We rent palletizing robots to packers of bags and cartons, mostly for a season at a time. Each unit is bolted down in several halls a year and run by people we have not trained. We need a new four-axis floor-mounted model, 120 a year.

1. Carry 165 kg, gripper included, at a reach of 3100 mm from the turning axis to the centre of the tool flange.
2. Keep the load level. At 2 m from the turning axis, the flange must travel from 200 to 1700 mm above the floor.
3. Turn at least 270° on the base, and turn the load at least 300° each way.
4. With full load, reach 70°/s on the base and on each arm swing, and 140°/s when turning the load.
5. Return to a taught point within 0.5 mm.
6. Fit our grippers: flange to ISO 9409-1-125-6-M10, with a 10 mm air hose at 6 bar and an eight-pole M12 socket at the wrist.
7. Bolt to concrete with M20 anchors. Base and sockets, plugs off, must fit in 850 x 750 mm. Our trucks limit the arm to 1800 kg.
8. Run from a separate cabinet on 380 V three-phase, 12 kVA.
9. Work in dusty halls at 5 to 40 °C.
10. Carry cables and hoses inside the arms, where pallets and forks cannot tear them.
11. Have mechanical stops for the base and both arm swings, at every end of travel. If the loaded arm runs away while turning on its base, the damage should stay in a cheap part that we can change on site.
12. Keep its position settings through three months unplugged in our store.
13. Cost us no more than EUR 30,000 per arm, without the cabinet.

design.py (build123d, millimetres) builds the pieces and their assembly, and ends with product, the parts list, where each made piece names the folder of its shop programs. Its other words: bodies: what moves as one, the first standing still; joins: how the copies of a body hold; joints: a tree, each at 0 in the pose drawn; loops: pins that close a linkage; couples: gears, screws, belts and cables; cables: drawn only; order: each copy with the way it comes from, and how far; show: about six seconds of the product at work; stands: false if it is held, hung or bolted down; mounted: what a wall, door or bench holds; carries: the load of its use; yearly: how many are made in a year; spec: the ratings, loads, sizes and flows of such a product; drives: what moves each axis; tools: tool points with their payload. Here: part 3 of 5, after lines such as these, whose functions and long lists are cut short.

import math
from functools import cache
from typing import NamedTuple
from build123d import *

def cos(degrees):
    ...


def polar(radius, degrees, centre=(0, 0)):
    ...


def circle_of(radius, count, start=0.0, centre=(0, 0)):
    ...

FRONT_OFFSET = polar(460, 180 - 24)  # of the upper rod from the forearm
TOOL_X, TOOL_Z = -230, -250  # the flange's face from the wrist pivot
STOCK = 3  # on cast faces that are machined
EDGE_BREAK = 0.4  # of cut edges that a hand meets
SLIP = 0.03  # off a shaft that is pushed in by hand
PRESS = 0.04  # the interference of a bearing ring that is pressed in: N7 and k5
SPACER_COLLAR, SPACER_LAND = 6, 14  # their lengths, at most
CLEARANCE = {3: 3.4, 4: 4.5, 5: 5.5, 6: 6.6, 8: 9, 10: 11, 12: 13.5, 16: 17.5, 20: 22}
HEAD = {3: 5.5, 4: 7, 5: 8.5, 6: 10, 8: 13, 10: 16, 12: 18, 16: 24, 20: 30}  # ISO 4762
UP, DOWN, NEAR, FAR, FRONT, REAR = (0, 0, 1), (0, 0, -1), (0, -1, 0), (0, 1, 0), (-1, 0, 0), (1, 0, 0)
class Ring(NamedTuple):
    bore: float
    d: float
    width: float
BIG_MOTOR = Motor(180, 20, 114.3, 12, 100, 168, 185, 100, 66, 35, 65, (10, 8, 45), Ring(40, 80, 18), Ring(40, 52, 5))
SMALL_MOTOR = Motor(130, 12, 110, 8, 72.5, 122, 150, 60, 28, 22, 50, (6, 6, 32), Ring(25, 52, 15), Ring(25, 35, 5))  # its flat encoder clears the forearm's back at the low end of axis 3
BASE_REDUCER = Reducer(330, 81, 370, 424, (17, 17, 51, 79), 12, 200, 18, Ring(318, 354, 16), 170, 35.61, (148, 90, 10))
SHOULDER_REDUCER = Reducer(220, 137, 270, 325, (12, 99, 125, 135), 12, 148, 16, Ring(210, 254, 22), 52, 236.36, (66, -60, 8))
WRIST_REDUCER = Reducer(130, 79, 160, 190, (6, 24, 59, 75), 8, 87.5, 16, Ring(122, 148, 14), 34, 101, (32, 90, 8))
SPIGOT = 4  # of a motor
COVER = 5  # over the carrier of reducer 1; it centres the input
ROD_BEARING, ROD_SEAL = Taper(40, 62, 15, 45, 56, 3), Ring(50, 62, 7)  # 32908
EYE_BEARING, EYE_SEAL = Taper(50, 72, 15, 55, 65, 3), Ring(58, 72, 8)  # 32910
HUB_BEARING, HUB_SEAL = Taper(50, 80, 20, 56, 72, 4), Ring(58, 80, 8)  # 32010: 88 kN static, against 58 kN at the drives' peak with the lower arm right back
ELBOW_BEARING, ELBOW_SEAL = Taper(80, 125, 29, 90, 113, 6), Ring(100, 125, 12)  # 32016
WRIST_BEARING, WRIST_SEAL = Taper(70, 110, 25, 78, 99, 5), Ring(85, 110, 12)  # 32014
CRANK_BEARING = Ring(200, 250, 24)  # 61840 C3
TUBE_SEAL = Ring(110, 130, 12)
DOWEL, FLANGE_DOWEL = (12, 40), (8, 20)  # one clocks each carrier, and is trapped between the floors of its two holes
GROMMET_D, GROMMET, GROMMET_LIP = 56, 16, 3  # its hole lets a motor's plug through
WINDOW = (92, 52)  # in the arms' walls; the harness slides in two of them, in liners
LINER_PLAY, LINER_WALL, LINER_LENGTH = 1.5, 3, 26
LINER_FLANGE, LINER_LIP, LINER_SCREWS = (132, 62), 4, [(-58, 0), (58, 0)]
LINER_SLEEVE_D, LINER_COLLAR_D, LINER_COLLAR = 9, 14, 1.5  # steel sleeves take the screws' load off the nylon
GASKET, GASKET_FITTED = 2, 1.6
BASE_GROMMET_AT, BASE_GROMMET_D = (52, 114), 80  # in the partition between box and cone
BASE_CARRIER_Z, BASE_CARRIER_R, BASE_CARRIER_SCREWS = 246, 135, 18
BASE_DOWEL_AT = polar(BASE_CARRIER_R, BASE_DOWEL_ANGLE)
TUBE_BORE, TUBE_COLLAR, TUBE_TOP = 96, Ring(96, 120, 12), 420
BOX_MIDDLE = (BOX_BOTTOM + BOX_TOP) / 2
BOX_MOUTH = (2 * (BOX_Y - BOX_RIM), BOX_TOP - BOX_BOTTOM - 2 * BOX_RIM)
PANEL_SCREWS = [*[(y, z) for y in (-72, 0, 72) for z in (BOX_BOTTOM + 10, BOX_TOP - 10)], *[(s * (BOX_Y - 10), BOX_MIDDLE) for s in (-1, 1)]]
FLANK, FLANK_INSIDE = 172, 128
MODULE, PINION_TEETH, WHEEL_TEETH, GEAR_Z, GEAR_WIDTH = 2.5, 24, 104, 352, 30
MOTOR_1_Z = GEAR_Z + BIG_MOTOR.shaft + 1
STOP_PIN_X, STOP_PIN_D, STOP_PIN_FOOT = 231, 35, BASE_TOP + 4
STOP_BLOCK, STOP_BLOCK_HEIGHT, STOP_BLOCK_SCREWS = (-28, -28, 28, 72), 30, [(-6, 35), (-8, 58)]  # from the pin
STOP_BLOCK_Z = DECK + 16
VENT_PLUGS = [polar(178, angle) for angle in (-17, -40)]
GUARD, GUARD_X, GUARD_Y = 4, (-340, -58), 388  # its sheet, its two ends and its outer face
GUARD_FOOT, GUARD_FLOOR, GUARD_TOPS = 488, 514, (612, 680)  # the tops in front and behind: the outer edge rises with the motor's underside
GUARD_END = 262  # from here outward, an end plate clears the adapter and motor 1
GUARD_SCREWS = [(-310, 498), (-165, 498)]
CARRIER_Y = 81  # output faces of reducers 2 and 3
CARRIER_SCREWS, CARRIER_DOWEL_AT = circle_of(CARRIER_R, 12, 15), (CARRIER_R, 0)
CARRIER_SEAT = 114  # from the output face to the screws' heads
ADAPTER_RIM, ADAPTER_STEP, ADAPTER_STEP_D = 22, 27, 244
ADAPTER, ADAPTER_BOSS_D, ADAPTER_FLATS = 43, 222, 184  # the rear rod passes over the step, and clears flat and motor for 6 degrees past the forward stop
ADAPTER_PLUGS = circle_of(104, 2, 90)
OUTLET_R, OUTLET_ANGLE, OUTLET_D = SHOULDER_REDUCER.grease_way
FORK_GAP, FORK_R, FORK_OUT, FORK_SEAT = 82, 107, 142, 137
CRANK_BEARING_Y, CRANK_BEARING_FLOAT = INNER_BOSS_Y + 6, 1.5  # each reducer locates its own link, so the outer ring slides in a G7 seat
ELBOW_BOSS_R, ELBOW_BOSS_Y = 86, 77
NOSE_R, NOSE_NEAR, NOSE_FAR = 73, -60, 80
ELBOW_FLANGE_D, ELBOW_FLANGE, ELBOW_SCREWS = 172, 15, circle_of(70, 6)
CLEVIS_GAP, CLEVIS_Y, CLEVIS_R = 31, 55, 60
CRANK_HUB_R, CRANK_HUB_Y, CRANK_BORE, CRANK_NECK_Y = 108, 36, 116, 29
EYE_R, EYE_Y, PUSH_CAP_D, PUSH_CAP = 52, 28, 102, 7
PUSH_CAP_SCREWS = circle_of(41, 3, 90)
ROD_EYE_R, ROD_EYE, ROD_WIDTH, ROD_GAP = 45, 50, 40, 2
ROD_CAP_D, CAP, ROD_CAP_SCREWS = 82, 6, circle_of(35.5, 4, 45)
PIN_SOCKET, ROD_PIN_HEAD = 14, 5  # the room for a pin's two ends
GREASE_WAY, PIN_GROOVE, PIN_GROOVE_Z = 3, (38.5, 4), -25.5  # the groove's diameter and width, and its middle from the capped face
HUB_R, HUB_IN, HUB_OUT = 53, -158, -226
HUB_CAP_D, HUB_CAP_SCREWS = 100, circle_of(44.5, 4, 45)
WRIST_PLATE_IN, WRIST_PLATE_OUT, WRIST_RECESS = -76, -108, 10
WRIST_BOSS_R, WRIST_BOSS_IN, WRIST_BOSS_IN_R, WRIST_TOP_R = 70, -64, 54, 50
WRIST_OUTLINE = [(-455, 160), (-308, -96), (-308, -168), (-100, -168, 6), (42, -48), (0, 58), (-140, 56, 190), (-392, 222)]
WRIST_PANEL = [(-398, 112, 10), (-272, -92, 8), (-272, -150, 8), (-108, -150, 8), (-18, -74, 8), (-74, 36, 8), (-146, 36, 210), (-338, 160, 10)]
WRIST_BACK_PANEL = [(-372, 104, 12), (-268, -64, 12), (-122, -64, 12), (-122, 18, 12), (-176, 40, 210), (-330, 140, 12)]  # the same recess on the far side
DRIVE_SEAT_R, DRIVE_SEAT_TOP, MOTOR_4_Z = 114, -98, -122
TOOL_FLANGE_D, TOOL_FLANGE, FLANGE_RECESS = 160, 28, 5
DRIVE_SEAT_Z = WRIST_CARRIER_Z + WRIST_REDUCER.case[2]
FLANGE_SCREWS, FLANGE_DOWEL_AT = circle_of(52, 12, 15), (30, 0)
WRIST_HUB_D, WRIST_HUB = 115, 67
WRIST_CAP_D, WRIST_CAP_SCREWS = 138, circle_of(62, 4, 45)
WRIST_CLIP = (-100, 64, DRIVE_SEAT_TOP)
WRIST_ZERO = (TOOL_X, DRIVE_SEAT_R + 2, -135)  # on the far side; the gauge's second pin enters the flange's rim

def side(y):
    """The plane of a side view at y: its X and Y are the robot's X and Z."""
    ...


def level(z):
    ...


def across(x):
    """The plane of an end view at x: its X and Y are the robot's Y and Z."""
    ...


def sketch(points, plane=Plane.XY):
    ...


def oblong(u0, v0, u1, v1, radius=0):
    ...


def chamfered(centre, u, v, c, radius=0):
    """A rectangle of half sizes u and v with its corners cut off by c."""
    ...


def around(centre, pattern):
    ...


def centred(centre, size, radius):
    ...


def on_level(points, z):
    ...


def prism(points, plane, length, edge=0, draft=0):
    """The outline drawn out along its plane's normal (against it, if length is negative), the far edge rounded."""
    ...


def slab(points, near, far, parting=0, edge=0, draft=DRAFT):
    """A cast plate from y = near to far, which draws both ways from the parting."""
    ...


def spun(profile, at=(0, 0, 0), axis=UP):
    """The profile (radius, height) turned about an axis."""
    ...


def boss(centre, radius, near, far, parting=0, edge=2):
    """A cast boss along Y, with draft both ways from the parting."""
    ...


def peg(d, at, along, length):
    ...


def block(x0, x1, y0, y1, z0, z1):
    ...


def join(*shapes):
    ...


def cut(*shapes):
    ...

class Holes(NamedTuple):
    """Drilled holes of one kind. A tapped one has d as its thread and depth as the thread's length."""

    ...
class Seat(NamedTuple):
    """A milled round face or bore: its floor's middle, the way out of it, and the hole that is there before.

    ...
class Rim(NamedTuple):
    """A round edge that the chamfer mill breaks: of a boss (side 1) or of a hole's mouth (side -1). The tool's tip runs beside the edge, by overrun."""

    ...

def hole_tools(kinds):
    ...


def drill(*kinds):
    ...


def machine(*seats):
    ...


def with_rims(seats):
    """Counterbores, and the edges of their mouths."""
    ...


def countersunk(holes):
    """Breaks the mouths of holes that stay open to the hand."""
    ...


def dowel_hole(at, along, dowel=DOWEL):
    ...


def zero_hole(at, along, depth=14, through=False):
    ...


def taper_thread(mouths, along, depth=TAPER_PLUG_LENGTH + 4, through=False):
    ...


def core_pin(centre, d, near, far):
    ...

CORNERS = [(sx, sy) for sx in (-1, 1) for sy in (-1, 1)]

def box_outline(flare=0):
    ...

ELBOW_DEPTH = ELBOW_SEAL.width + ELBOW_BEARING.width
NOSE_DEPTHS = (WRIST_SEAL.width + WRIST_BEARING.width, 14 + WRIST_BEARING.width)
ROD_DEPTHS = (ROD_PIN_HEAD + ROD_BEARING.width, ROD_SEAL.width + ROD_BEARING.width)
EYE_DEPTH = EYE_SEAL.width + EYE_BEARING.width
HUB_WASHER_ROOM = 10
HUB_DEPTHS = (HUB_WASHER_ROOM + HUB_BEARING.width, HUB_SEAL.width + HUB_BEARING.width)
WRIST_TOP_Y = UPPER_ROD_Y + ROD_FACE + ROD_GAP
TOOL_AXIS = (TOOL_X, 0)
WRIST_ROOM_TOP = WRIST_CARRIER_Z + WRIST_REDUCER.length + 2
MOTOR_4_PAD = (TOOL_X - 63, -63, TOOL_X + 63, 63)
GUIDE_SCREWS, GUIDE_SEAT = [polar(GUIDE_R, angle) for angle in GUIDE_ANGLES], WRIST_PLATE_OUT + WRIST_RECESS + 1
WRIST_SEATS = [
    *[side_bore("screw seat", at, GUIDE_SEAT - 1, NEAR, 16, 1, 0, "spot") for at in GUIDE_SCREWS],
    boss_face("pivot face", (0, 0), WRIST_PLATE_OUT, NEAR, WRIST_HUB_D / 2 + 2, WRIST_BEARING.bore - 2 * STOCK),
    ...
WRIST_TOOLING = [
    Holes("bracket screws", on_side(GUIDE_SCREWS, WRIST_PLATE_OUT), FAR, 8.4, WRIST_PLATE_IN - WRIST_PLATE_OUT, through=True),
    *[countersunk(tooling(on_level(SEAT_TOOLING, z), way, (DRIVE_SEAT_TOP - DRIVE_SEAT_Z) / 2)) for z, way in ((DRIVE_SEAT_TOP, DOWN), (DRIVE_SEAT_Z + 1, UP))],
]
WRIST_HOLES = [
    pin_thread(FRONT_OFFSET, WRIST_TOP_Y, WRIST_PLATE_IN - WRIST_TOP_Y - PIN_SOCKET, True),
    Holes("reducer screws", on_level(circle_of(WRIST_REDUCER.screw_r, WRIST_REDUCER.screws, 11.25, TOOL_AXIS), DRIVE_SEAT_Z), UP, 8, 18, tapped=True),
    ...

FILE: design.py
@cache
def wrist_casting():
    middle = (WRIST_PLATE_IN + WRIST_PLATE_OUT) / 2
    with BuildPart() as wrist:
        # The round seat of the drive, cut off flat against the side plate
        add(spun([(0, DRIVE_SEAT_Z + 1), (DRIVE_SEAT_R, DRIVE_SEAT_Z + 1, 6), (DRIVE_SEAT_R, DRIVE_SEAT_TOP, 6), (0, DRIVE_SEAT_TOP)], (*TOOL_AXIS, 0)))
        split(bisect_by=side(middle), keep=Keep.BOTTOM)
        add(slab(WRIST_OUTLINE, WRIST_PLATE_OUT + 2, WRIST_PLATE_IN, middle, 4, 0))
        cut(prism(WRIST_PANEL, side(WRIST_PLATE_OUT), -WRIST_RECESS, 4, 10), prism(WRIST_BACK_PANEL, side(WRIST_PLATE_IN), WRIST_RECESS, 4, 10))
        join(
            boss((0, 0), WRIST_BOSS_R, WRIST_PLATE_OUT + 1, WRIST_PLATE_IN + 1, middle, 4),
            spun([(0, WRIST_PLATE_OUT - STOCK), (WRIST_HUB_D / 2 + 2, WRIST_PLATE_OUT - STOCK), (WRIST_HUB_D / 2 + 2, middle), (WRIST_BOSS_IN_R, middle), (WRIST_BOSS_IN_R, WRIST_BOSS_IN + STOCK), (0, WRIST_BOSS_IN + STOCK)], axis=FAR),
            boss(FRONT_OFFSET, WRIST_TOP_R, WRIST_TOP_Y - STOCK, WRIST_PLATE_IN - 1, middle, 4),
            peg(WRIST_REDUCER.flange_d + 4, (*TOOL_AXIS, DRIVE_SEAT_Z - STOCK), UP, 10),
            prism([(-150, 70), (-104, -86), (-170, -86)], level(DRIVE_SEAT_Z + 8), 22),  # gusset
            prism([(-142, 36), (-88, 50, 8), (-88, 76, 8), (-152, 76)], level(DRIVE_SEAT_TOP - 1), -22),  # carries the cable clip
            peg(20, WRIST_CLIP, DOWN, 6),
            prism(centred(WRIST_ZERO[::2], (68, 24), 8), side(WRIST_ZERO[1]), 14),
        )
        cut(prism(oblong(TOOL_X - 76, -75, TOOL_X + 76, 75, 22), level(MOTOR_4_Z - 3), 50))
        add(prism(oblong(*MOTOR_4_PAD, 10), level(MOTOR_4_Z + STOCK), -8))
        bore, spigot = WRIST_REDUCER.pilot_d / 2 - STOCK, SMALL_MOTOR.spigot / 2 - STOCK
        cut(spun([(0, -200), (bore, -200), (bore, WRIST_ROOM_TOP), (spigot, WRIST_ROOM_TOP), (spigot, -100), (0, -100)], (*TOOL_AXIS, 0)))
        cut(core_pin((0, 0), WRIST_BEARING.bore - 2 * STOCK, -130, -40))
    return wrist.part


def make_wrist_housing():
    with BuildPart() as wrist:
        add(wrist_casting())
        machine(*WRIST_SEATS)
        drill(*WRIST_TOOLING, *WRIST_HOLES)
    return wrist.part


# ================================================================ Turned pieces: each stands along Z
class Turned(NamedTuple):
    """Steps of (diameter, length) from z = start upward, outside and inside; an inside diameter of 0 is solid."""

    outside: list
    inside: list = []
    start: float = 0
    chamfer: float = 0.5
    end_stock: float = 0  # that is ground off each end, with so much of its chamfers
    root: tuple = (0, 0)  # a step of the outside, and the fillet at the shoulder on which it stands

    @property
    def end(self):
        return self.start + sum(length for d, length in self.outside)

    def line(self, inner=False):
        """The outside or inside as (radius, z), with every standing corner chamfered; a third number is a fillet."""
        steps = (self.inside or [(0, self.end - self.start)]) if inner else self.outside
        way, z, points = 1 if inner else -1, self.start, []
        for k, (d, length) in enumerate(steps):
            r, c = d / 2, self.chamfer
            stands = [c and r and (not 0 <= j < len(steps) or way * (steps[j][0] - d) > 4 * c) for j in (k - 1, k + 1)]
            low, high = c + self.end_stock * (k == 0), c + self.end_stock * (k == len(steps) - 1)
            foot = (r, z, self.root[1]) if self.root[1] and k == self.root[0] and not inner else (r, z)
            points += [(r + way * low, z), (r, z + low)] if stands[0] else [foot]
            z += length
            points += [(r, z - high), (r + way * high, z)] if stands[1] else [(r, z)]
        return points

    def section(self):
        return sketch([*self.line(), *self.line(inner=True)[::-1]], Plane.XZ)


def spacer(bearing, length):
    """Stands between two bearing cones, and bears inside their cages. Its collar, set back from both, keeps it within 0.5 of the axis until the shaft comes.

    The length is nominal: the blank is 0.9 longer, and is ground to what its own housing and bearings measure, less 0.03 of preload..
    """
    collar = min(SPACER_COLLAR, length - 2 * bearing.cage)
    steps = [(bearing.shoulder, bearing.cage), (bearing.land - 1, collar), (bearing.shoulder, length - bearing.cage - collar)]
    return Turned(steps, [(bearing.bore + 0.2, length)], chamfer=bearing.cage / 10)


def seal_ring(bearing, seal, length):
    return Turned([(seal.bore, length)], [(bearing.bore + 0.1, length)])


def cap(d, bearing):
    return Turned([(bearing.d - 0.1, 2), (d, CAP)], [(bearing.d - 8, 2), (0, CAP)], -2)


def sunk(name, pattern, z, screw, depth):
    """Holes for ISO 10642 countersunk screws."""
    return Holes(name, on_level(pattern, z), DOWN, CLEARANCE[screw], depth, through=True, sink=2.24 * screw)


def counterbores(name, pattern, z, screw, depth):
    return [Seat(name, (*at, z - depth), UP, HEAD[screw] + 2, depth, 0, "spot") for at in pattern]


def through(name, pattern, z, screw, depth):
    return Holes(name, on_level(pattern, z), DOWN, CLEARANCE[screw], depth, through=True)


def end_thread(z, along, screw, depth):
    return Holes("end screw", [(0, 0, z)], along, screw, depth, tapped=True)


def cross_way(outer, inner, z):
    """For grease, through one wall."""
    return Holes("grease way", [(0, outer / 2, z)], NEAR, GREASE_WAY, (outer - inner) / 2 + 1, through=True)


def turned_piece(shape, holes=(), seats=()):
    with BuildPart() as piece:
        revolve(shape.section(), Axis.Z)
        if seats:
            machine(*seats)
        if holes:
            drill(*holes)
    return piece.part


# Levelling rod pivots, from the capped face inward
ROD_PIN_SEAT = -21.5
ROD_PIN_END = -(ROD_EYE + ROD_GAP + PIN_SOCKET - 0.5)
ROD_PIN = Turned([(ROD_BEARING.bore - SLIP, -ROD_PIN_END - ROD_PIN_HEAD), (48, ROD_PIN_HEAD - 1)], [(CLEARANCE[16], ROD_PIN_SEAT - ROD_PIN_END), (HEAD[16] + 2, -ROD_PIN_SEAT - 1)], ROD_PIN_END)
ROD_SEAL_RING = seal_ring(ROD_BEARING, ROD_SEAL, ROD_SEAL.width + ROD_GAP)
ROD_SPACER = spacer(ROD_BEARING, ROD_EYE - sum(ROD_DEPTHS))
ROD_PIN_WAY, ROD_SPACER_WAY = cross_way(PIN_GROOVE[0], CLEARANCE[16], PIN_GROOVE_Z), cross_way(ROD_SPACER.outside[1][0], ROD_BEARING.bore, ROD_SPACER.end / 2)
ROD_CAP, ROD_CAP_HOLES = cap(ROD_CAP_D, ROD_BEARING), [sunk("cap screws", ROD_CAP_SCREWS, CAP, 4, CAP)]

# Push rod pivots, from the eye's middle
EYE_CONE = EYE_Y - EYE_SEAL.width
PUSH_PIN_END = CLEVIS_Y - 11
PUSH_PIN = Turned([(EYE_BEARING.bore - SLIP, PUSH_PIN_END + EYE_CONE), (EYE_SEAL.bore - SLIP, CLEVIS_Y - EYE_CONE), (PUSH_CAP_D, PUSH_CAP)], start=-PUSH_PIN_END)
PUSH_PIN_HOLES = [end_thread(-PUSH_PIN_END, UP, 12, 24), sunk("flange screws", PUSH_CAP_SCREWS, PUSH_PIN.end, 6, PUSH_CAP)]
PUSH_SLEEVE = Turned([(EYE_SEAL.bore - SLIP, CLEVIS_Y - EYE_CONE), (PUSH_CAP_D, PUSH_CAP)], [(EYE_BEARING.bore, PUSH_PIN_END + 1 - EYE_CONE), (0, CLEVIS_Y + PUSH_CAP - PUSH_PIN_END - 1)], EYE_CONE)
PUSH_SLEEVE_HOLES = [sunk("end screw", [(0, 0)], PUSH_SLEEVE.end, 12, PUSH_SLEEVE.inside[1][1])]
PUSH_SPACER = spacer(EYE_BEARING, 2 * (EYE_Y - EYE_DEPTH))

# Elbow, from the arm's middle plane toward the triangle
ELBOW_CONE, ELBOW_FACE = ELBOW_BOSS_Y - ELBOW_SEAL.width, FORK_SEAT + ELBOW_FLANGE
HUB_CONES = (-HUB_IN + HUB_SEAL.width, -HUB_OUT - HUB_WASHER_ROOM)
ELBOW_COLLAR = -HUB_IN - ELBOW_FACE - 2
ELBOW_SHAFT = Turned(  # it slides through its cones, which its end screw then clamps
    [(ELBOW_BEARING.bore - SLIP, 2 * ELBOW_FACE - 2), (92, ELBOW_COLLAR), (HUB_SEAL.bore, HUB_CONES[0] - ELBOW_FACE - ELBOW_COLLAR), (HUB_BEARING.bore - SLIP, HUB_CONES[1] - HUB_CONES[0] - 1)],
    start=2 - ELBOW_FACE, chamfer=1, root=(3, 0.9),
)
ELBOW_SHAFT_HOLES = [end_thread(ELBOW_SHAFT.start, UP, 20, 42), end_thread(ELBOW_SHAFT.end, DOWN, 12, 24)]
ELBOW_SLEEVE = Turned([(ELBOW_SEAL.bore - SLIP, FORK_SEAT - ELBOW_CONE), (ELBOW_FLANGE_D, ELBOW_FLANGE)], [(ELBOW_BEARING.bore, ELBOW_FACE - ELBOW_CONE)], ELBOW_CONE, 1)
ELBOW_SLEEVE_SEATS = counterbores("screw head", ELBOW_SCREWS, ELBOW_FACE, 10, 10)
ELBOW_SLEEVE_HOLES = [through("flange screws", ELBOW_SCREWS, ELBOW_FACE, 10, ELBOW_FLANGE)]
ELBOW_SPACER = spacer(ELBOW_BEARING, 2 * (ELBOW_BOSS_Y - ELBOW_DEPTH))
ELBOW_CLAMP_SEAT = 16
ELBOW_CLAMP = Turned([(100, ELBOW_CLAMP_SEAT)], [(CLEARANCE[20], ELBOW_CLAMP_SEAT)], chamfer=1)
HUB_SPACER = spacer(HUB_BEARING, HUB_IN - HUB_OUT - sum(HUB_DEPTHS))
HUB_WASHER = Turned([(HUB_SEAL.bore, HUB_WASHER_ROOM - 1)])
HUB_WASHER_HOLES = [sunk("end screw", [(0, 0)], HUB_WASHER.end, 12, HUB_WASHER.end)]
HUB_CAP, HUB_CAP_HOLES = cap(HUB_CAP_D, HUB_BEARING), [sunk("cap screws", HUB_CAP_SCREWS, CAP, 4, CAP)]

# Wrist pivot, along +Y from the arm's middle plane
NOSE_CONES = (NOSE_NEAR + WRIST_SEAL.width, NOSE_FAR - NOSE_DEPTHS[1] + WRIST_BEARING.width)
WRIST_SHAFT = Turned([(WRIST_BEARING.bore - SLIP, NOSE_CONES[1] - WRIST_PLATE_OUT + 28), (84, 10)], start=WRIST_PLATE_OUT - 28, chamfer=1)
WRIST_SHAFT_HOLES = [end_thread(WRIST_SHAFT.start, UP, 20, 38)]
WRIST_SEAL_RING = seal_ring(WRIST_BEARING, WRIST_SEAL, NOSE_CONES[0] - WRIST_BOSS_IN)
WRIST_SPACER = spacer(WRIST_BEARING, NOSE_FAR - NOSE_NEAR - sum(NOSE_DEPTHS))
WRIST_CLAMP_SEAT = WRIST_HUB - 21
WRIST_CLAMP = Turned([(WRIST_HUB_D, WRIST_HUB)], [(WRIST_BEARING.bore, 30), (CLEARANCE[20], WRIST_CLAMP_SEAT - 30), (HEAD[20] + 2, 21)], chamfer=1)
WRIST_CAP, WRIST_CAP_HOLES = cap(WRIST_CAP_D, WRIST_BEARING), [sunk("cap screws", WRIST_CAP_SCREWS, CAP, 4, CAP)]

# The hub that takes reducer 3 through the lower arm's far leg to the crank
CRANK_HUB = Turned(
    [(CRANK_BORE - 0.1, 8), (CRANK_BEARING.bore + PRESS / 2, CRANK_BEARING_Y + CRANK_BEARING.width - CRANK_HUB_Y), (214, 3), (238, 14)],
    [(96, CARRIER_Y - CRANK_HUB_Y + 8), (SHOULDER_REDUCER.carrier_d, 6)],
    CRANK_HUB_Y - 8,
)
HUB_DOWEL = CARRIER_Y - CRANK_HUB_Y + DOWEL[1]  # it stands out of both faces, into crank and carrier
CRANK_HUB_HOLES = [
    through("carrier screws", CARRIER_SCREWS, CARRIER_Y, 16, CARRIER_Y - CRANK_HUB_Y),
    Holes("carrier dowel", on_level([CARRIER_DOWEL_AT], CARRIER_Y), DOWN, DOWEL[0], CARRIER_Y - CRANK_HUB_Y, through=True, reamed=True),
    Holes("grease way", on_level([polar(OUTLET_R, OUTLET_ANGLE)], CARRIER_Y), DOWN, OUTLET_D, CARRIER_Y - CRANK_HUB_Y, through=True),
]

# Tool flange, from its face upward: ISO 9409-1-125-6-M10, with an 80 H7 pilot and a 10 H7 dowel hole
TOOL_PILOT, TOOL_PILOT_DEPTH = 80, 8
TOOL_FLANGE_SHAPE = Turned([(TOOL_FLANGE_D, TOOL_FLANGE)], [(TOOL_PILOT, TOOL_PILOT_DEPTH), (40, TOOL_FLANGE - FLANGE_RECESS - TOOL_PILOT_DEPTH), (WRIST_REDUCER.carrier_d, FLANGE_RECESS)], chamfer=1)
FLANGE_SCREW_SEAT = 10

TOOL_FLANGE_SEATS = [Seat("screw head", (*at, FLANGE_SCREW_SEAT), DOWN, HEAD[8] + 2, FLANGE_SCREW_SEAT, 0, "spot") for at in FLANGE_SCREWS]
TOOL_FLANGE_HOLES = [
    Holes("carrier screws", on_level(FLANGE_SCREWS, 0), UP, CLEARANCE[8], TOOL_FLANGE - FLANGE_RECESS, through=True),
    countersunk(Holes("tool screws", on_level(circle_of(62.5, 6), 0), UP, 10, 13, tapped=True)),
    countersunk(Holes("tool dowel", on_level([polar(62.5, 90)], 0), UP, 10, 12, reamed=True)),
    dowel_hole((*FLANGE_DOWEL_AT, TOOL_FLANGE - FLANGE_RECESS), DOWN, FLANGE_DOWEL),
]
FLANGE_ZERO = zero_hole((0, TOOL_FLANGE_D / 2, TOOL_FLANGE / 2), NEAR, 7)

TUBE_FOOT, TUBE_PLAY = BASE_CARRIER_Z - TUBE_COLLAR.width, 0.15  # the carrier traps its collar without standing on it
CABLE_TUBE = Turned([(TUBE_COLLAR.d - TUBE_PLAY, TUBE_COLLAR.width - TUBE_PLAY), (TUBE_SEAL.bore, TUBE_TOP - BASE_CARRIER_Z + TUBE_PLAY)], [(TUBE_BORE, TUBE_TOP - TUBE_FOOT)], TUBE_FOOT, 1.5)
STOP_PIN_TOP = STOP_BLOCK_Z + STOP_BLOCK_HEIGHT
STOP_PIN = Turned([(STOP_PIN_D - SLIP, STOP_PIN_TOP - STOP_PIN_FOOT), (44, 12)], start=STOP_PIN_FOOT, chamfer=1)


def make_rod_pin():
    d, width = PIN_GROOVE
    with BuildPart() as pin:
        revolve(ROD_PIN.section(), Axis.Z)
        revolve(tube(d, ROD_BEARING.bore, PIN_GROOVE_Z - width / 2, PIN_GROOVE_Z + width / 2), Axis.Z, mode=Mode.SUBTRACT)
        drill(ROD_PIN_WAY)
    return pin.part


def make_rod_seal_ring():
    return turned_piece(ROD_SEAL_RING)


def make_rod_spacer():
    return turned_piece(ROD_SPACER, [ROD_SPACER_WAY])


def make_rod_cap():
    return turned_piece(ROD_CAP, ROD_CAP_HOLES)


def make_push_rod_pin():
    return turned_piece(PUSH_PIN, PUSH_PIN_HOLES)


def make_push_rod_sleeve():
    return turned_piece(PUSH_SLEEVE, PUSH_SLEEVE_HOLES)


def make_push_rod_spacer():
    return turned_piece(PUSH_SPACER)


def make_elbow_shaft():
    return turned_piece(ELBOW_SHAFT, ELBOW_SHAFT_HOLES)


def make_elbow_flange():
    return turned_piece(ELBOW_SLEEVE, ELBOW_SLEEVE_HOLES, ELBOW_SLEEVE_SEATS)


def make_elbow_spacer():
    return turned_piece(ELBOW_SPACER)


def make_elbow_cap():
    return turned_piece(ELBOW_CLAMP)


def make_triangle_spacer():
    return turned_piece(HUB_SPACER)


def make_triangle_washer():
    return turned_piece(HUB_WASHER, HUB_WASHER_HOLES)


def make_triangle_cap():
    return turned_piece(HUB_CAP, HUB_CAP_HOLES)


def make_wrist_shaft():
    return turned_piece(WRIST_SHAFT, WRIST_SHAFT_HOLES)


def make_wrist_seal_ring():
    return turned_piece(WRIST_SEAL_RING)


def make_wrist_spacer():
    return turned_piece(WRIST_SPACER)


def make_wrist_hub():
    return turned_piece(WRIST_CLAMP)


def make_wrist_cap():
    return turned_piece(WRIST_CAP, WRIST_CAP_HOLES)


def make_crank_hub():
    return turned_piece(CRANK_HUB, CRANK_HUB_HOLES)


def make_tool_flange():
    return turned_piece(TOOL_FLANGE_SHAPE, [*TOOL_FLANGE_HOLES, FLANGE_ZERO], with_rims(TOOL_FLANGE_SEATS))


def make_cable_tube():
    return turned_piece(CABLE_TUBE)


def make_stop_pin():
    return turned_piece(STOP_PIN)


# ================================================================ Gears of axis 1
BACKLASH = 0.1  # off each wheel's teeth
SHAFT_SHOULDER = 8  # from a motor's face
WHEEL_BORE, WHEEL_SCREWS, WHEEL_RECESS_D, WHEEL_RECESS = 124, circle_of(73, 6), 166, 9
PINION_WIDTH, PINION_HUB = GEAR_WIDTH + 2, 50
PINION_LENGTH = MOTOR_1_Z - SHAFT_SHOULDER - GEAR_Z
PINION_BLANK = Turned([(MODULE * (PINION_TEETH + 2), PINION_WIDTH), (PINION_HUB, PINION_LENGTH - PINION_WIDTH)], [(BIG_MOTOR.shaft_d + SLIP, PINION_LENGTH)], chamfer=0)
PINION_WASHER = Turned([(44, 4)], [(CLEARANCE[8], 4)], chamfer=0)
WHEEL_BLANK = Turned([(MODULE * (WHEEL_TEETH + 2), GEAR_WIDTH)], [(WHEEL_BORE + SLIP, GEAR_WIDTH - WHEEL_RECESS), (WHEEL_RECESS_D, WHEEL_RECESS)], chamfer=0)
WHEEL_HOLES = [through("sleeve screws", WHEEL_SCREWS, GEAR_WIDTH - WHEEL_RECESS, 8, GEAR_WIDTH - WHEEL_RECESS)]


def keyway_top(motor):
    """From the axis to the roof of a hub's DIN 6885 keyway."""
    return motor.shaft_d / 2 + 0.42 * motor.key[1]


def gear_face(teeth):
    """Involute teeth of 20 degrees, the first on +X."""
    pitch = MODULE * teeth / 2
    base, root, tip = pitch * cos(20), pitch - 1.25 * MODULE, pitch + MODULE
    involute = lambda r: math.degrees(math.tan(a := math.acos(min(base / r, 1))) - a)
    half = lambda r: math.degrees((math.pi * MODULE / 2 - BACKLASH) / 2 / pitch) + involute(pitch) - involute(r)
    start = max(base, root + 0.3 * MODULE)
    radii = [start + (tip - start) * k / 4 for k in range(5)]
    foot = half(start) + math.degrees(0.2 * MODULE / root)
    edges = []
    for k in range(teeth):
        middle = 360 * k / teeth
        rising, falling = ([polar(root, middle + s * foot), *[polar(r, middle + s * half(r)) for r in radii]] for s in (-1, 1))
        for flank in (rising, falling):
            edges += [Edge.make_line(*flank[:2]), Edge.make_spline([Vector(*p) for p in flank[1:]])]
        edges += [Edge.make_three_point_arc(rising[-1], polar(tip, middle), falling[-1]), Edge.make_line(falling[0], polar(root, middle + 360 / teeth - foot))]
    return Face(Wire(edges))


def make_pinion():
    with BuildPart() as pinion:
        extrude(gear_face(PINION_TEETH), amount=PINION_WIDTH, dir=UP)
        add(peg(PINION_HUB, (0, 0, 0), UP, PINION_LENGTH))
        cut(peg(BIG_MOTOR.shaft_d + SLIP, (0, 0, 0), UP, PINION_LENGTH), block(0, keyway_top(BIG_MOTOR), -BIG_MOTOR.key[0] / 2, BIG_MOTOR.key[0] / 2, 0, PINION_LENGTH))
    return pinion.part


def make_pinion_washer():
    return turned_piece(PINION_WASHER)


def make_centre_gear():
    with BuildPart() as wheel:
        extrude(gear_face(WHEEL_TEETH), amount=GEAR_WIDTH, dir=UP)
        cut(spun([(0, 0), *WHEEL_BLANK.line(inner=True), (0, GEAR_WIDTH)]), *hole_tools(WHEEL_HOLES))
    return wheel.part


# ================================================================ Motor adapter and stop block
ADAPTER_SCREWS = circle_of(SHOULDER_REDUCER.screw_r, SHOULDER_REDUCER.screws)
ADAPTER_SCREW_SEAT, ADAPTER_RECESS, ADAPTER_ROOM, ADAPTER_ROOM_D = 10, 11, 15, 228
ADAPTER_CORE, ADAPTER_TAPER = BIG_MOTOR.spigot - 2 * STOCK, 0.5  # the boss's draft takes so much off each side of the motor's face
ADAPTER_SEATS = [
    Seat("joint face", (0, 0, 0), DOWN, SHOULDER_REDUCER.flange_d + 2, STOCK, ADAPTER_ROOM_D, "face"),
    Seat("reducer spigot", (0, 0, ADAPTER_RECESS), DOWN, SHOULDER_REDUCER.pilot_d, ADAPTER_RECESS, ADAPTER_ROOM_D),
    Seat("motor face", (0, 0, ADAPTER), UP, ADAPTER_BOSS_D + 2, STOCK, ADAPTER_CORE, "face"),
    Rim("motor face", (0, 0, ADAPTER), UP, ADAPTER_BOSS_D - 2 * ADAPTER_TAPER),
    Seat("motor spigot", (0, 0, ADAPTER_ROOM - 1), UP, BIG_MOTOR.spigot, ADAPTER - ADAPTER_ROOM + 1, ADAPTER_CORE),
]
ADAPTER_COUNTERBORES = with_rims(counterbores("screw head", ADAPTER_SCREWS, ADAPTER_RIM, 12, ADAPTER_RIM - ADAPTER_SCREW_SEAT))
ADAPTER_HOLES = [
    through("cheek screws", ADAPTER_SCREWS, ADAPTER_SCREW_SEAT, 12, ADAPTER_SCREW_SEAT),
    Holes("motor screws", on_level(circle_of(BIG_MOTOR.screw_r, 4, 45), ADAPTER), DOWN, 12, 18, tapped=True),
    taper_thread(on_level(ADAPTER_PLUGS, ADAPTER_STEP), DOWN, ADAPTER_STEP - ADAPTER_ROOM, through=True),
]


def adapter_skin():
    rim, step, boss_r, top = SHOULDER_REDUCER.flange_d / 2, ADAPTER_STEP_D / 2, ADAPTER_BOSS_D / 2, ADAPTER + STOCK
    brink = ADAPTER_FLATS / 2 - ADAPTER_TAPER
    bevel = [(brink - STOCK - EDGE_BREAK - 1, top + 1), (brink, ADAPTER - EDGE_BREAK)]  # it is cast, and the milled face runs out in it
    flat = [(ADAPTER_FLATS / 2, ADAPTER_STEP, 2), (step + 9, ADAPTER_STEP), (step + 9, top + 1), *bevel]
    with BuildPart() as adapter:
        add(spun([(0, -STOCK), (rim - 0.6, -STOCK), (rim, ADAPTER_ROOM), (rim - 1.5, ADAPTER_RIM, 1), (step, ADAPTER_RIM, 2), (step - 0.2, ADAPTER_STEP, 2), (boss_r, ADAPTER_STEP), (boss_r - 0.6, top), (0, top)]))
        cut(*[prism([(s * y, z, *r) for y, z, *r in flat], across(-boss_r), 2 * boss_r) for s in (-1, 1)])
    return adapter.part


def adapter_room():
    room, bore, top = ADAPTER_ROOM_D / 2, ADAPTER_CORE / 2, ADAPTER + STOCK
    return spun([(0, -STOCK), (room + 0.8, -STOCK), (room, ADAPTER_ROOM, 3), (bore, ADAPTER_ROOM), (bore + 0.6, top), (0, top)])


def make_motor_adapter():
    with BuildPart() as adapter:
        add(adapter_skin())
        cut(adapter_room())
        machine(*ADAPTER_SEATS, *ADAPTER_COUNTERBORES)
        drill(*ADAPTER_HOLES)
    return adapter.part


STOP_BLOCK_CORNER, STOP_SCREW_SEAT, STOP_SET_SCREW = 8, STOP_BLOCK_HEIGHT - 11, STOP_BLOCK_HEIGHT / 2
STOP_BLOCK_SEATS = [
    *counterbores("screw head", STOP_BLOCK_SCREWS, STOP_BLOCK_HEIGHT, 10, STOP_BLOCK_HEIGHT - STOP_SCREW_SEAT),
    Seat("stop pin", (0, 0, -1), UP, STOP_PIN_D, STOP_BLOCK_HEIGHT + 1, 0),
]
STOP_BLOCK_HOLES = [
    Holes("set screw", [(STOP_BLOCK[2], 0, STOP_SET_SCREW)], FRONT, 8, STOP_BLOCK[2] - STOP_PIN_D / 2 + 2, tapped=True, through=True),
    through("turret screws", STOP_BLOCK_SCREWS, STOP_BLOCK_HEIGHT, 10, STOP_BLOCK_HEIGHT),
]


def make_stop_block():
    with BuildPart() as stop:
        extrude(sketch(oblong(*STOP_BLOCK, STOP_BLOCK_CORNER)), amount=STOP_BLOCK_HEIGHT)
        machine(*STOP_BLOCK_SEATS)
        drill(*STOP_BLOCK_HOLES)
    return stop.part


# ================================================================ Connector panel: X across, Y up, Z out of the box
PANEL, HATCH = 4, 2
PANEL_OUTLINE = box_outline()
SOCKET_PITCH, SOCKET_LEVERS = 80, 57  # size B housings are so wide over their levers, which leaves 23 between those for the fingers
SOCKETS = [(BASE_GROMMET_AT[0], BOX_MIDDLE + s * SOCKET_PITCH / 2) for s in (-1, 1)]  # power below, signals above
SOCKET_WINDOWS = [(86, 35), (65, 35)]  # bulkhead housings of sizes 16B and 10B
SOCKET_SCREWS = [[(sx * pitch / 2, sy * 16) for sx, sy in CORNERS] for pitch in (103, 83)]
AIR_INLET, EARTH = (-84, 47), (-42, 47)
AIR_THREAD = 16
HATCH_AT, HATCH_SIZE, HATCH_WINDOW = (-62, 115), (92, 96), (70, 78)
HATCH_SCREWS = [(sx * 40.5, sy * 30) for sx, sy in CORNERS]
BOARD, BOARD_THICKNESS, BOARD_SCREWS = (64, 72), 1.6, [(sx * 27, sy * 31) for sx, sy in CORNERS]
STANDOFF, STANDOFF_D = 10, 4.2
CELLS, CELL_HOLDER_PITCH, CELL_HOLDER_PEGS = (-14, 5), 52, [(-23.25, 6), (23.25, -6)]  # Keystone 2460, for an AA cell
PANEL_WINDOWS = [*[centred(at, window, 3) for at, window in zip(SOCKETS, SOCKET_WINDOWS)], centred(HATCH_AT, HATCH_WINDOW, 4)]
PANEL_THREADS = [
    Holes("sockets and hatch", on_level([*around(SOCKETS[0], SOCKET_SCREWS[0]), *around(SOCKETS[1], SOCKET_SCREWS[1]), *around(HATCH_AT, HATCH_SCREWS)], PANEL), DOWN, 4, PANEL, tapped=True, through=True),
    Holes("earth screw", on_level([EARTH], PANEL), DOWN, 6, PANEL, tapped=True, through=True),
]
HATCH_SEATS = [Holes("standoffs", on_level(BOARD_SCREWS, HATCH), DOWN, STANDOFF_D, HATCH, through=True, reamed=True)]


def flat_piece(shape, thickness, windows=(), holes=(), drilled=()):
    """A laser-cut blank; holes: (diameter, places)."""
    with BuildPart() as piece:
        extrude(sketch(shape), amount=thickness, dir=UP)
        for window in windows:
            extrude(sketch(window), amount=thickness, dir=UP, mode=Mode.SUBTRACT)
        for d, places in holes:
            with Locations(*places):
                Hole(d / 2)
        if drilled:
            drill(*drilled)
    return piece.part


PANEL_HOLES = [(CLEARANCE[10], PANEL_SCREWS), (AIR_THREAD + 0.4, [AIR_INLET])]
HATCH_OUTLINE, HATCH_HOLES = centred((0, 0), HATCH_SIZE, 5), [(CLEARANCE[4], HATCH_SCREWS)]
PANEL_GASKET_WINDOW, HATCH_GASKET_WINDOW = centred((0, BOX_MIDDLE), BOX_MOUTH, 12), centred((0, 0), HATCH_WINDOW, 4)


def make_connector_plate():
    return flat_piece(PANEL_OUTLINE, PANEL, PANEL_WINDOWS, PANEL_HOLES, PANEL_THREADS)


def make_battery_hatch():
    return flat_piece(HATCH_OUTLINE, HATCH, holes=HATCH_HOLES, drilled=HATCH_SEATS)


def make_panel_gasket():
    return flat_piece(PANEL_OUTLINE, GASKET, [PANEL_GASKET_WINDOW], PANEL_HOLES[:1])


def make_hatch_gasket():
    return flat_piece(HATCH_OUTLINE, GASKET, [HATCH_GASKET_WINDOW], HATCH_HOLES)


def make_battery_board():
    return flat_piece(centred((0, 0), BOARD, 2), BOARD_THICKNESS, holes=[(3.2, BOARD_SCREWS), (2.64, [at for y in CELLS for at in around((0, y), CELL_HOLDER_PEGS)])])


# The bracket behind the wrist's side plate that holds the gripper's air coupling and socket; it is drawn as in a side view
BRACKET, BRACKET_BEND, BRACKET_TAB = 4, 4, 72
TAB_X, TAB_Z = -52, (-128, -94)
BRACKET_OUTLINE = [(-100, 2, 6), (-100, -70, 20), (-76, TAB_Z[0], 8), (TAB_X - BRACKET_BEND - BRACKET, TAB_Z[0]), (TAB_X - BRACKET_BEND - BRACKET, TAB_Z[1]), (TAB_X - BRACKET_BEND - BRACKET - 4, TAB_Z[1]), (TAB_X - BRACKET_BEND - BRACKET - 4, TAB_Z[1] + 5), (-30, TAB_Z[1] + 5, 4), (-34, -62, 4), (-60, -40, 30), (-74, 2, 6)]
AIR_OUTLET, TOOL_OUTLET = [(BRACKET_TAB - y, sum(TAB_Z) / 2) for y in (44, 16)]


def make_air_bracket():
    root = TAB_X - BRACKET_BEND - BRACKET
    tab = [(root, 0), (TAB_X, 0, BRACKET_BEND + BRACKET), (TAB_X, BRACKET_TAB), (TAB_X - BRACKET, BRACKET_TAB), (TAB_X - BRACKET, BRACKET, BRACKET_BEND), (root, BRACKET)]
    with BuildPart() as bracket:
        extrude(sketch(BRACKET_OUTLINE, side(0)), amount=BRACKET, dir=FAR)
        extrude(sketch(tab, level(TAB_Z[0])), amount=TAB_Z[1] - TAB_Z[0], dir=UP)
        cut(*[peg(AIR_THREAD + 0.4, (TAB_X + 1, *at), FRONT, BRACKET + 2) for at in (AIR_OUTLET, TOOL_OUTLET)])
        cut(*[core_pin(at, CLEARANCE[8], 0, BRACKET) for at in GUIDE_SCREWS])
    return bracket.part


# ================================================================ Guards of the shoulder motors' cables
def cable_guard(s, start):
    """A folded sheet with a plate welded into each end, drawn where it stands. Its rear corner begins at start, clear of the turret or of motor 1."""
    (front, rear), (low, high), t = GUARD_X, GUARD_TOPS, GUARD
    under, face, middle = GUARD_FLOOR - t, FLANK + t, GUARD_Y - t / 2
    fold = [(FLANK, GUARD_FOOT), (face, GUARD_FOOT), (face, under, t), (GUARD_Y, under, 2 * t), (GUARD_Y, high), (GUARD_Y - t, high), (GUARD_Y - t, GUARD_FLOOR, t), (FLANK, GUARD_FLOOR, 2 * t)]
    relief = [(-150, 165), (-115, 200), (-115, start), (rear + 5, start), (rear + 5, 165)]
    with BuildPart() as guard:
        add(prism([(s * y, *z) for y, *z in fold], across(front), rear - front))
        cut(
            prism([(x, s * y) for x, y in relief], level(GUARD_FOOT - 5), GUARD_FLOOR - GUARD_FOOT + 10),
            prism([(front - 1, low), (-180, high), (-180, high + 5), (front - 1, high + 5)], side(s * (GUARD_Y - 2 * t)), -s * 4 * t),
        )
        for x, y, top, length in ((front, GUARD_END, low, t), (rear, start, high, -t)):
            add(prism([(s * y, under + t / 2), (s * middle, under + t / 2, 1.5 * t), (s * middle, top), (s * y, top)], across(x), length))
        drill(Holes("turret screws", [(x, s * face, z) for x, z in GUARD_SCREWS], (0, -s, 0), CLEARANCE[8], t, through=True))
    return guard.part


def make_near_guard():
    return cable_guard(-1, 200)


def make_far_guard():
    return cable_guard(1, GUARD_END)


# ================================================================ Window liner
def make_window_liner():
    """Nylon, printed; its flange lies on z = 0, and both mouths are rounded for the sliding cables."""
    body, bore = ([size - 2 * inset for size in WINDOW] for inset in (LINER_PLAY, LINER_PLAY + LINER_WALL))
    with BuildPart() as liner:
        join(prism(centred((0, 0), LINER_FLANGE, 24), Plane.XY, LINER_LIP), prism(centred((0, 0), body, 25 - LINER_PLAY), Plane.XY, -LINER_LENGTH))
        cut(prism(centred((0, 0), bore, 25 - LINER_PLAY - LINER_WALL), level(LINER_LIP), -LINER_LIP - LINER_LENGTH))
        for end, radius in ((-1, 2 * LINER_WALL), (0, LINER_WALL - 0.5)):
            fillet(liner.faces().sort_by(Axis.Z)[end].inner_wires()[0].edges(), radius)
        drill(Holes("sleeves", on_level(LINER_SCREWS, LINER_LIP), DOWN, LINER_SLEEVE_D + 0.5, LINER_LIP, through=True))
    return liner.part


# ================================================================ Bought pieces
def tube(inner, outer, z0, z1):
    return sketch(oblong(inner / 2, z0, outer / 2, z1), Plane.XZ)


def hexagon(across_flats, z):
    return sketch(circle_of(across_flats / 2 / cos(30), 6), level(z))


@cache
def cap_screw(d, length):
    """ISO 4762."""
    with BuildPart() as screw:
        revolve(sketch([(0, -length), (d / 2 - 0.6, -length), (d / 2, 0.6 - length), (d / 2, 0), (HEAD[d] / 2, 0), (HEAD[d] / 2, 0.9 * d), (HEAD[d] / 2 - 0.1 * d, d), (0, d)], Plane.XZ), Axis.Z)
        extrude(hexagon(0.8 * d, d), amount=-0.55 * d, mode=Mode.SUBTRACT)
    return screw.part


@cache
def sunk_screw(d, length):
    """ISO 10642."""
    with BuildPart() as screw:
        revolve(sketch([(0, -length), (0.4 * d, -length), (d / 2, 0.1 * d - length), (d / 2, -0.62 * d), (1.12 * d, 0), (0, 0)], Plane.XZ), Axis.Z)
        extrude(hexagon(0.62 * d, 0), amount=-0.44 * d, mode=Mode.SUBTRACT)
    return screw.part


def set_screw(d, length):
    """ISO 4026; a DIN 906 taper plug is drawn the same, at its thread's major diameter."""
    with BuildPart() as screw:
        revolve(sketch([(0, -length), (d / 2 - 0.6, -length), (d / 2, 0.6 - length), (d / 2, 0), (0, 0)], Plane.XZ), Axis.Z)
        extrude(hexagon(d / 2, 0), amount=-0.4 * d, mode=Mode.SUBTRACT)
    return screw.part


@cache
def ring(inner, outer, z0, z1):
    with BuildPart() as part:
        revolve(tube(inner, outer, z0, z1), Axis.Z)
    return part.part


def make_liner_sleeve():
    bore, shank, collar, top = CLEARANCE[6] / 2, LINER_SLEEVE_D / 2, LINER_COLLAR_D / 2, LINER_LIP + LINER_COLLAR
    return spun([(bore, 0), (shank, 0), (shank, LINER_LIP), (collar, LINER_LIP), (collar, top), (bore, top)])


@cache
def o_ring(bore, cord=3):
    with BuildPart() as part:
        Torus((bore + cord) / 2, cord / 2)
    return part.part


@cache
def cone(bearing):
    """A tapered roller bearing's inner ring with its rollers and the rim of their cage; its back face is at z = 0."""
    r, t, w = bearing.bore / 2, (bearing.d - bearing.bore) / 2, bearing.width
    cage = [(r + 0.56 * t, w + bearing.cage / 3), (r + 0.4 * t, w + bearing.cage / 3), (r + 0.4 * t, 0.92 * w)]
    return spun([(r, 0, t / 15), (r + 0.45 * t, 0), (r + 0.45 * t, 0.22 * w), (r + 0.82 * t, 0.22 * w), (r + 0.6 * t, 0.92 * w), *cage, (r + 0.3 * t, 0.92 * w), (r + 0.3 * t, w), (r, w)])


@cache
def cup(bearing):
    r, t, w = bearing.bore / 2, (bearing.d - bearing.bore) / 2, bearing.width
    return spun([(r + 0.82 * t + 0.03, 0.22 * w), (r + t, 0.22 * w), (r + t, w, 0.6), (r + 0.6 * t + 0.03, w), (r + 0.6 * t + 0.03, 0.92 * w)])


@cache
def lip_seal(seal):
    """DIN 3760; its closed side is at z = 0."""
    r, big, w = seal.bore / 2, seal.d / 2, seal.width
    return spun([(r + 0.8, 0), (big, 0), (big, w), (big - 1.5, w), (big - 1.5, 1.6), (r + 2.4, 1.6), (r + 2.4, 0.8 * w), (r + 1, 0.8 * w), (r - 0.5, 0.65 * w), (r - 0.5, 0.55 * w), (r + 0.8, 0.35 * w)])


# Servo motors: the face is at z = 0 and the shaft points down; both sockets are on the -Y side
def sockets_of(motor):
    """Place across the motor, height and thread of the power socket and of the encoder socket."""
    return (-0.1 * motor.body, 0.55 * motor.length, 30), (0.12 * motor.body, 0.33 * motor.length, 18)


def motor_rooms(motor):
    """Heights at which the stator begins and ends, and at which the brake begins."""
    return motor.bearing.width + 6, motor.length - motor.bearing.width - 34, motor.length - 26


def seal_floor(motor):
    return motor.seal.width - SPIGOT


def make_motor_housing(motor):
    half, body, (front, back, brake), room = motor.face / 2, motor.body / 2, motor_rooms(motor), motor.body / 2 - 10
    bearing, gland, seal = motor.bearing.d / 2, motor.bearing.bore / 2 + 0.5, motor.seal.d / 2
    with BuildPart() as housing:
        extrude(sketch(chamfered((0, 0), half, half, 0.1 * half, 4)), amount=motor.flange)
        extrude(sketch(chamfered((0, 0), body, body, 0.56 * body, 4)), amount=motor.length)
        revolve(tube(0, motor.spigot - SLIP, -SPIGOT, 0), Axis.Z)
        if motor is BIG_MOTOR:  # the terminal box on one edge
            add(peg(50, (*polar(body - 2, 160), 0.55 * motor.length), UP, 0.4 * motor.length))
        for x, z, thread in sockets_of(motor):
            add(peg(thread, (x, -body, z), NEAR, 10))
        inside = [(seal, -SPIGOT), (seal, seal_floor(motor)), (gland, seal_floor(motor)), (gland, 2), (bearing, 2), (bearing, front), (room, front), (room, back), (bearing, back), (bearing, back + 4 + motor.bearing.width), (gland, back + 4 + motor.bearing.width), (gland, brake), (room - 8, brake), (room - 8, motor.length - 4), (gland, motor.length - 4), (gland, motor.length)]
        cut(spun([(0, -SPIGOT), *inside, (0, motor.length)]))
        revolve(tube(face_seal(motor) - 1, face_seal(motor) + 7, 0, 2.4), Axis.Z, mode=Mode.SUBTRACT)
        drill(through("screws", circle_of(motor.screw_r, 4, 45), motor.flange, motor.screw, motor.flange))
    return housing.part


def face_seal(motor):
    return round(motor.spigot) + 4


def make_motor_stator(motor):
    front, back, _ = motor_rooms(motor)
    return ring(0.56 * motor.body + 1, motor.body - 20, front, back)


def end_screw(motor):
    return 8 if motor is BIG_MOTOR else 6


def key_seat(motor):
    """The key's underside from the axis, and its lower end."""
    return motor.shaft_d / 2 - 0.6 * motor.key[1], 5 - motor.shaft


def make_key(motor):
    (width, height, length), (x, z) = motor.key, key_seat(motor)
    return prism(oblong(-width / 2, z, width / 2, z + length, width / 2 - 0.1), across(x), height)


def make_motor_rotor(motor):
    (front, back, brake), journal = motor_rooms(motor), motor.bearing.bore - SLIP
    steps = [(motor.shaft_d, motor.shaft - SHAFT_SHOULDER), (journal, SHAFT_SHOULDER + front - 3.9), (journal + 8, 9.9), (0.56 * motor.body, back - front - 12), (journal + 8, 9.9), (journal, motor.length - back - 3.9), (12, 24)]
    with BuildPart() as rotor:
        revolve(Turned(steps, start=-motor.shaft).section(), Axis.Z)
        revolve(tube(0, motor.body - 44, brake + 1, brake + 5), Axis.Z)  # brake disc
        cut(make_key(motor))
        drill(end_thread(-motor.shaft, UP, end_screw(motor), 28))
    return rotor.part


def ball_track(bearing, play=0):
    """The balls, drawn as one ring."""
    return Solid.make_torus((bearing.bore + bearing.d) / 4, 0.14 * (bearing.d - bearing.bore) + play, level(bearing.width / 2))


def make_inner_ring(bearing):
    with BuildPart() as part:
        join(spun(oblong(bearing.bore / 2, 0, bearing.bore / 2 + 8, bearing.width, 1)), ball_track(bearing))
    return part.part


def make_outer_ring(bearing):
    with BuildPart() as part:
        add(spun(oblong(bearing.d / 2 - 8, 0, bearing.d / 2, bearing.width, 1)))
        cut(ball_track(bearing, SLIP))
    return part.part


def make_motor_bearing(motor):
    return ring(motor.bearing.bore, motor.bearing.d, 0, motor.bearing.width)


def make_motor_brake(motor):
    return ring(motor.bearing.bore + 4, motor.body - 36, motor_rooms(motor)[2] + 5.3, motor.length - 4)


def make_motor_encoder(motor):
    r, top = motor.encoder_d / 2, motor.length + motor.encoder
    with BuildPart() as encoder:
        add(spun([(0, motor.length + 26), (6.5, motor.length + 26), (6.5, motor.length), (r, motor.length), (r, top, 4), (0, top)]))
        add(prism(oblong(-0.62 * r, -1.48 * r, 0.62 * r, -0.5 * r, 0.3 * r), level(top - 0.6 * motor.encoder), 0.56 * motor.encoder, 3))
    return encoder.part


def make_plug(thread):
    """An angled plug; its cable leaves along +X."""
    d = thread + 6
    with BuildPart() as plug:
        add(spun([(0, 10), (thread / 2, 10), (thread / 2, 0), (d / 2, 0), (d / 2, 10 + 0.8 * d, 4), (0, 10 + 0.8 * d)]))
        add(peg(0.7 * d, (0, 0, plug_outlet(thread)[2]), REAR, plug_outlet(thread)[0]))
    return plug.part


def plug_outlet(thread):
    return thread + 2, 0, 10 + 0.4 * (thread + 6)


# Cycloidal reducers, without their teeth: a case, a carrier on two main bearings, an oil seal and the input
def reducer_seal(reducer):
    return Ring(reducer.carrier_d, reducer.bearing.d, 8)


def main_bearings(reducer):
    """The heights of the two main bearings' lower faces."""
    return reducer.case[0] + 10, reducer.length - 4 - reducer.bearing.width


def o_ring_height(reducer):
    return reducer.case[3] - 5


def make_reducer_case(reducer):
    (start, low, high, end), (first, second) = reducer.case, main_bearings(reducer)
    pilot, flange, seat, groove = (reducer.pilot_d - SLIP) / 2, reducer.flange_d / 2, reducer.bearing.d / 2, o_ring_height(reducer)
    pins = seat - 0.35 * (reducer.bearing.d - reducer.bearing.bore) / 2
    outside = [*([(pilot, start), (pilot, low)] if low > start else []), (flange, low), (flange, high), (pilot, high), (pilot, groove - 2), (pilot - 2.3, groove - 2), (pilot - 2.3, groove + 2), (pilot, groove + 2), (pilot, end)]
    places = circle_of(reducer.screw_r, reducer.screws)
    with BuildPart() as case:
        add(spun([(seat, start), *outside, (seat, end), (seat, second), (pins, second), (pins, first + reducer.bearing.width), (seat, first + reducer.bearing.width)]))
        drill(through("screws", places, high, reducer.screw, high - low))
        if reducer is BASE_REDUCER:  # it has a cover with grease windows, and the screws' heads stand in notches
            mouth, under, top = reducer.input_d / 2 + 0.5, reducer.length + 1, reducer.length + COVER
            add(spun([(seat, end), (pilot - 1, end), (pilot - 2, top), (mouth, top), (mouth, under), (seat, under)]))
            cut(*[peg(40, (*at, under), UP, COVER) for at in circle_of(116, 8)], *[peg(8, (*at, under), UP, COVER) for at in VENT_PLUGS])
            notch = prism(oblong(reducer.screw_r - 10, -10, flange + 12, 10, 9.9), level(start), TURRET_SCREW_SEAT - start)
            cut(*[notch.rotate(Axis.Z, 360 * k / reducer.screws) for k in range(reducer.screws)])
    return case.part


TURRET_SCREW_SEAT, SLEEVE_FLOOR = 35, 40


def make_reducer_carrier(reducer):
    (first, second), width = main_bearings(reducer), reducer.bearing.width
    r, journal, bore = (reducer.carrier_d - SLIP) / 2, reducer.bearing.bore / 2 - SLIP, reducer.input_d / 2 + 0.1
    discs = reducer.bearing.d / 2 - 0.35 * (reducer.bearing.d - reducer.bearing.bore) / 2 - 0.5
    outside = [(r, 0), (r, first - SLIP), (journal, first - SLIP), (journal, first + width + 2), (discs, first + width + 2), (discs, second - 2), (journal, second - 2), (journal, second + width + SLIP), (r, second + width + SLIP), (r, reducer.length)]
    hollow = TUBE_SEAL.bore / 2
    inside = [(bore, SLEEVE_FLOOR - SLIP), (hollow + 0.3, SLEEVE_FLOOR - SLIP), (hollow + 0.3, 14), (hollow + 2.5, 14), (hollow + 2.5, 10), (hollow + 0.3, 10), (hollow + 0.3, 0)] if reducer is BASE_REDUCER else [(bore, 16), (0, 16), (0, 0)]
    with BuildPart() as carrier:
        add(spun([*outside, (bore, reducer.length), *inside]))
        if reducer is SHOULDER_REDUCER:
            machine(*counterbores("screw head", CARRIER_SCREWS, reducer.length, 16, reducer.length - CARRIER_SEAT))
            drill(through("screws", CARRIER_SCREWS, reducer.length, 16, reducer.length), dowel_hole((*CARRIER_DOWEL_AT, 0), UP))
        else:
            drill(*carrier_threads(reducer), dowel_hole((*BASE_DOWEL_AT, 0), UP) if reducer is BASE_REDUCER else dowel_hole((*FLANGE_DOWEL_AT, 0), UP, FLANGE_DOWEL))
        distance, bearing, way = reducer.grease_way
        at, out = polar(distance, bearing), (*polar(1, bearing), 0)
        cut(peg(way, (*at, reducer.length), DOWN, reducer.length - (17 if reducer is WRIST_REDUCER else 0)), peg(way, (*at, (first + width + second) / 2), out, discs))
        if reducer is not BASE_REDUCER:
            cut(peg(way - 2, (0, 0, 17 + way / 2), out, distance))
    return carrier.part


def carrier_threads(reducer):
    if reducer is BASE_REDUCER:
        return [Holes("base screws", on_level(circle_of(BASE_CARRIER_R, BASE_CARRIER_SCREWS), 0), UP, 16, 28, tapped=True)]
    return [Holes("flange screws", on_level(FLANGE_SCREWS, 0), UP, 8, 20, tapped=True), Holes("grease drain", [(0, 0, 0)], UP, 10, 16, tapped=True, through=True)]


def make_main_bearing(reducer):
    return ring(reducer.bearing.bore, reducer.bearing.d, 0, reducer.bearing.width)


SLEEVE_TOP = GEAR_Z - BASE_CARRIER_Z
SLEEVE_THREADS = Holes("centre gear screws", on_level(WHEEL_SCREWS, SLEEVE_TOP), DOWN, 8, 18, tapped=True)


def make_input_sleeve():
    return turned_piece(Turned([(BASE_REDUCER.input_d, SLEEVE_TOP - SLEEVE_FLOOR), (WHEEL_BORE, 8)], [(TUBE_SEAL.bore + 4, SLEEVE_TOP - SLEEVE_FLOOR + 8)], SLEEVE_FLOOR), [SLEEVE_THREADS])


def input_screw_seat(motor):
    return -motor.shaft - 22

def make_input_gear(reducer, motor):
    screw, seat = end_screw(motor), input_screw_seat(motor)
    start = seat - screw - 1
    inside = [(HEAD[screw] + 2, screw + 1), (CLEARANCE[screw], -motor.shaft - 1 - seat), (motor.shaft_d + SLIP, motor.shaft + 1 - SHAFT_SHOULDER)]
    with BuildPart() as gear:
        revolve(Turned([(reducer.input_d, -SHAFT_SHOULDER - start)], inside, start).section(), Axis.Z)
        cut(block(0, keyway_top(motor), -motor.key[0] / 2, motor.key[0] / 2, -motor.shaft, 0))
    return gear.part


def make_buffer(kind):
    """A steel core in a polyurethane jacket, drawn as one solid."""
    top = kind.size[2]
    with BuildPart() as buffer:
        add(prism(centred((0, 0), kind.size, 5), Plane.XY, top, 3))
        machine(*counterbores("screw head", kind.places, top, kind.screw, top - kind.seat))
        drill(through("screws", kind.places, top, kind.screw, top))
    return buffer.part


MOTOR_CABLES = [(13, 8), (13, 8), (13, 8), (10, 8)]  # power and encoder, of each axis
SOCKET_WAYS = [15 * (way - 1.5) for way in (3, 0, 2, 1)]
HOSE, TOOL_CABLE, EARTH_LEAD = 10, 7, 5
BASE_LANES = [[(way, -13, power), (way, 13, encoder)] for way, (power, encoder) in zip(SOCKET_WAYS, MOTOR_CABLES)]
BASE_HOSE_LANE, BASE_TOOL_LANE, BASE_EARTH_LANE = (-30, 0, HOSE), (30, 0, TOOL_CABLE), (0, -29, EARTH_LEAD)
CHEEK_LANES = [(0, -7, MOTOR_CABLES[1][0]), (0, 7, MOTOR_CABLES[1][1])]
ARM_LANES = [(5.3, 4.2, MOTOR_CABLES[3][0]), (4.6, -5.6, MOTOR_CABLES[3][1]), (-5.3, 4.2, HOSE), (-4.6, -5.6, TOOL_CABLE)]
WRIST_LANES = [(0, 4, MOTOR_CABLES[3][0]), (0, -5, MOTOR_CABLES[3][1])]
ARM_CLIP_D, WRIST_CLIP_D, CLIP_WIDTH, CLIP_TAB = 24, 18, 15, 2.5


def make_grommet(d, lanes):
    """It is split to go round finished cables, and grips them; its lip lies on z = 0. The split is left out."""
    with BuildPart() as grommet:
        add(spun([(0, -GROMMET), (d / 2, -GROMMET, 1), (d / 2, 0), (d / 2 + 4, 0), (d / 2 + 4, GROMMET_LIP, 1), (0, GROMMET_LIP)]))
        cut(*[peg(cable, (u, v, -GROMMET), UP, GROMMET + GROMMET_LIP) for u, v, cable in lanes])
    return grommet.part


def clip_eye(d):
    return d / 2 + 12, d / 2 + 3.2


def make_cable_clip(d):
    """DIN 3016 with a rubber lining; its screw is at the origin, and the cables run along X."""
    (y, z), half = clip_eye(d), CLIP_WIDTH / 2
    with BuildPart() as clip:
        join(block(-half, half, -8, y - 2, 0, CLIP_TAB), peg(d + 6, (-half, y, z), REAR, CLIP_WIDTH))
        cut(peg(d, (-half, y, z), REAR, CLIP_WIDTH), peg(CLEARANCE[6], (0, 0, 0), UP, CLIP_TAB))
    return clip.part


SOCKET_FLANGE, SOCKET_DEPTH = 4, 18
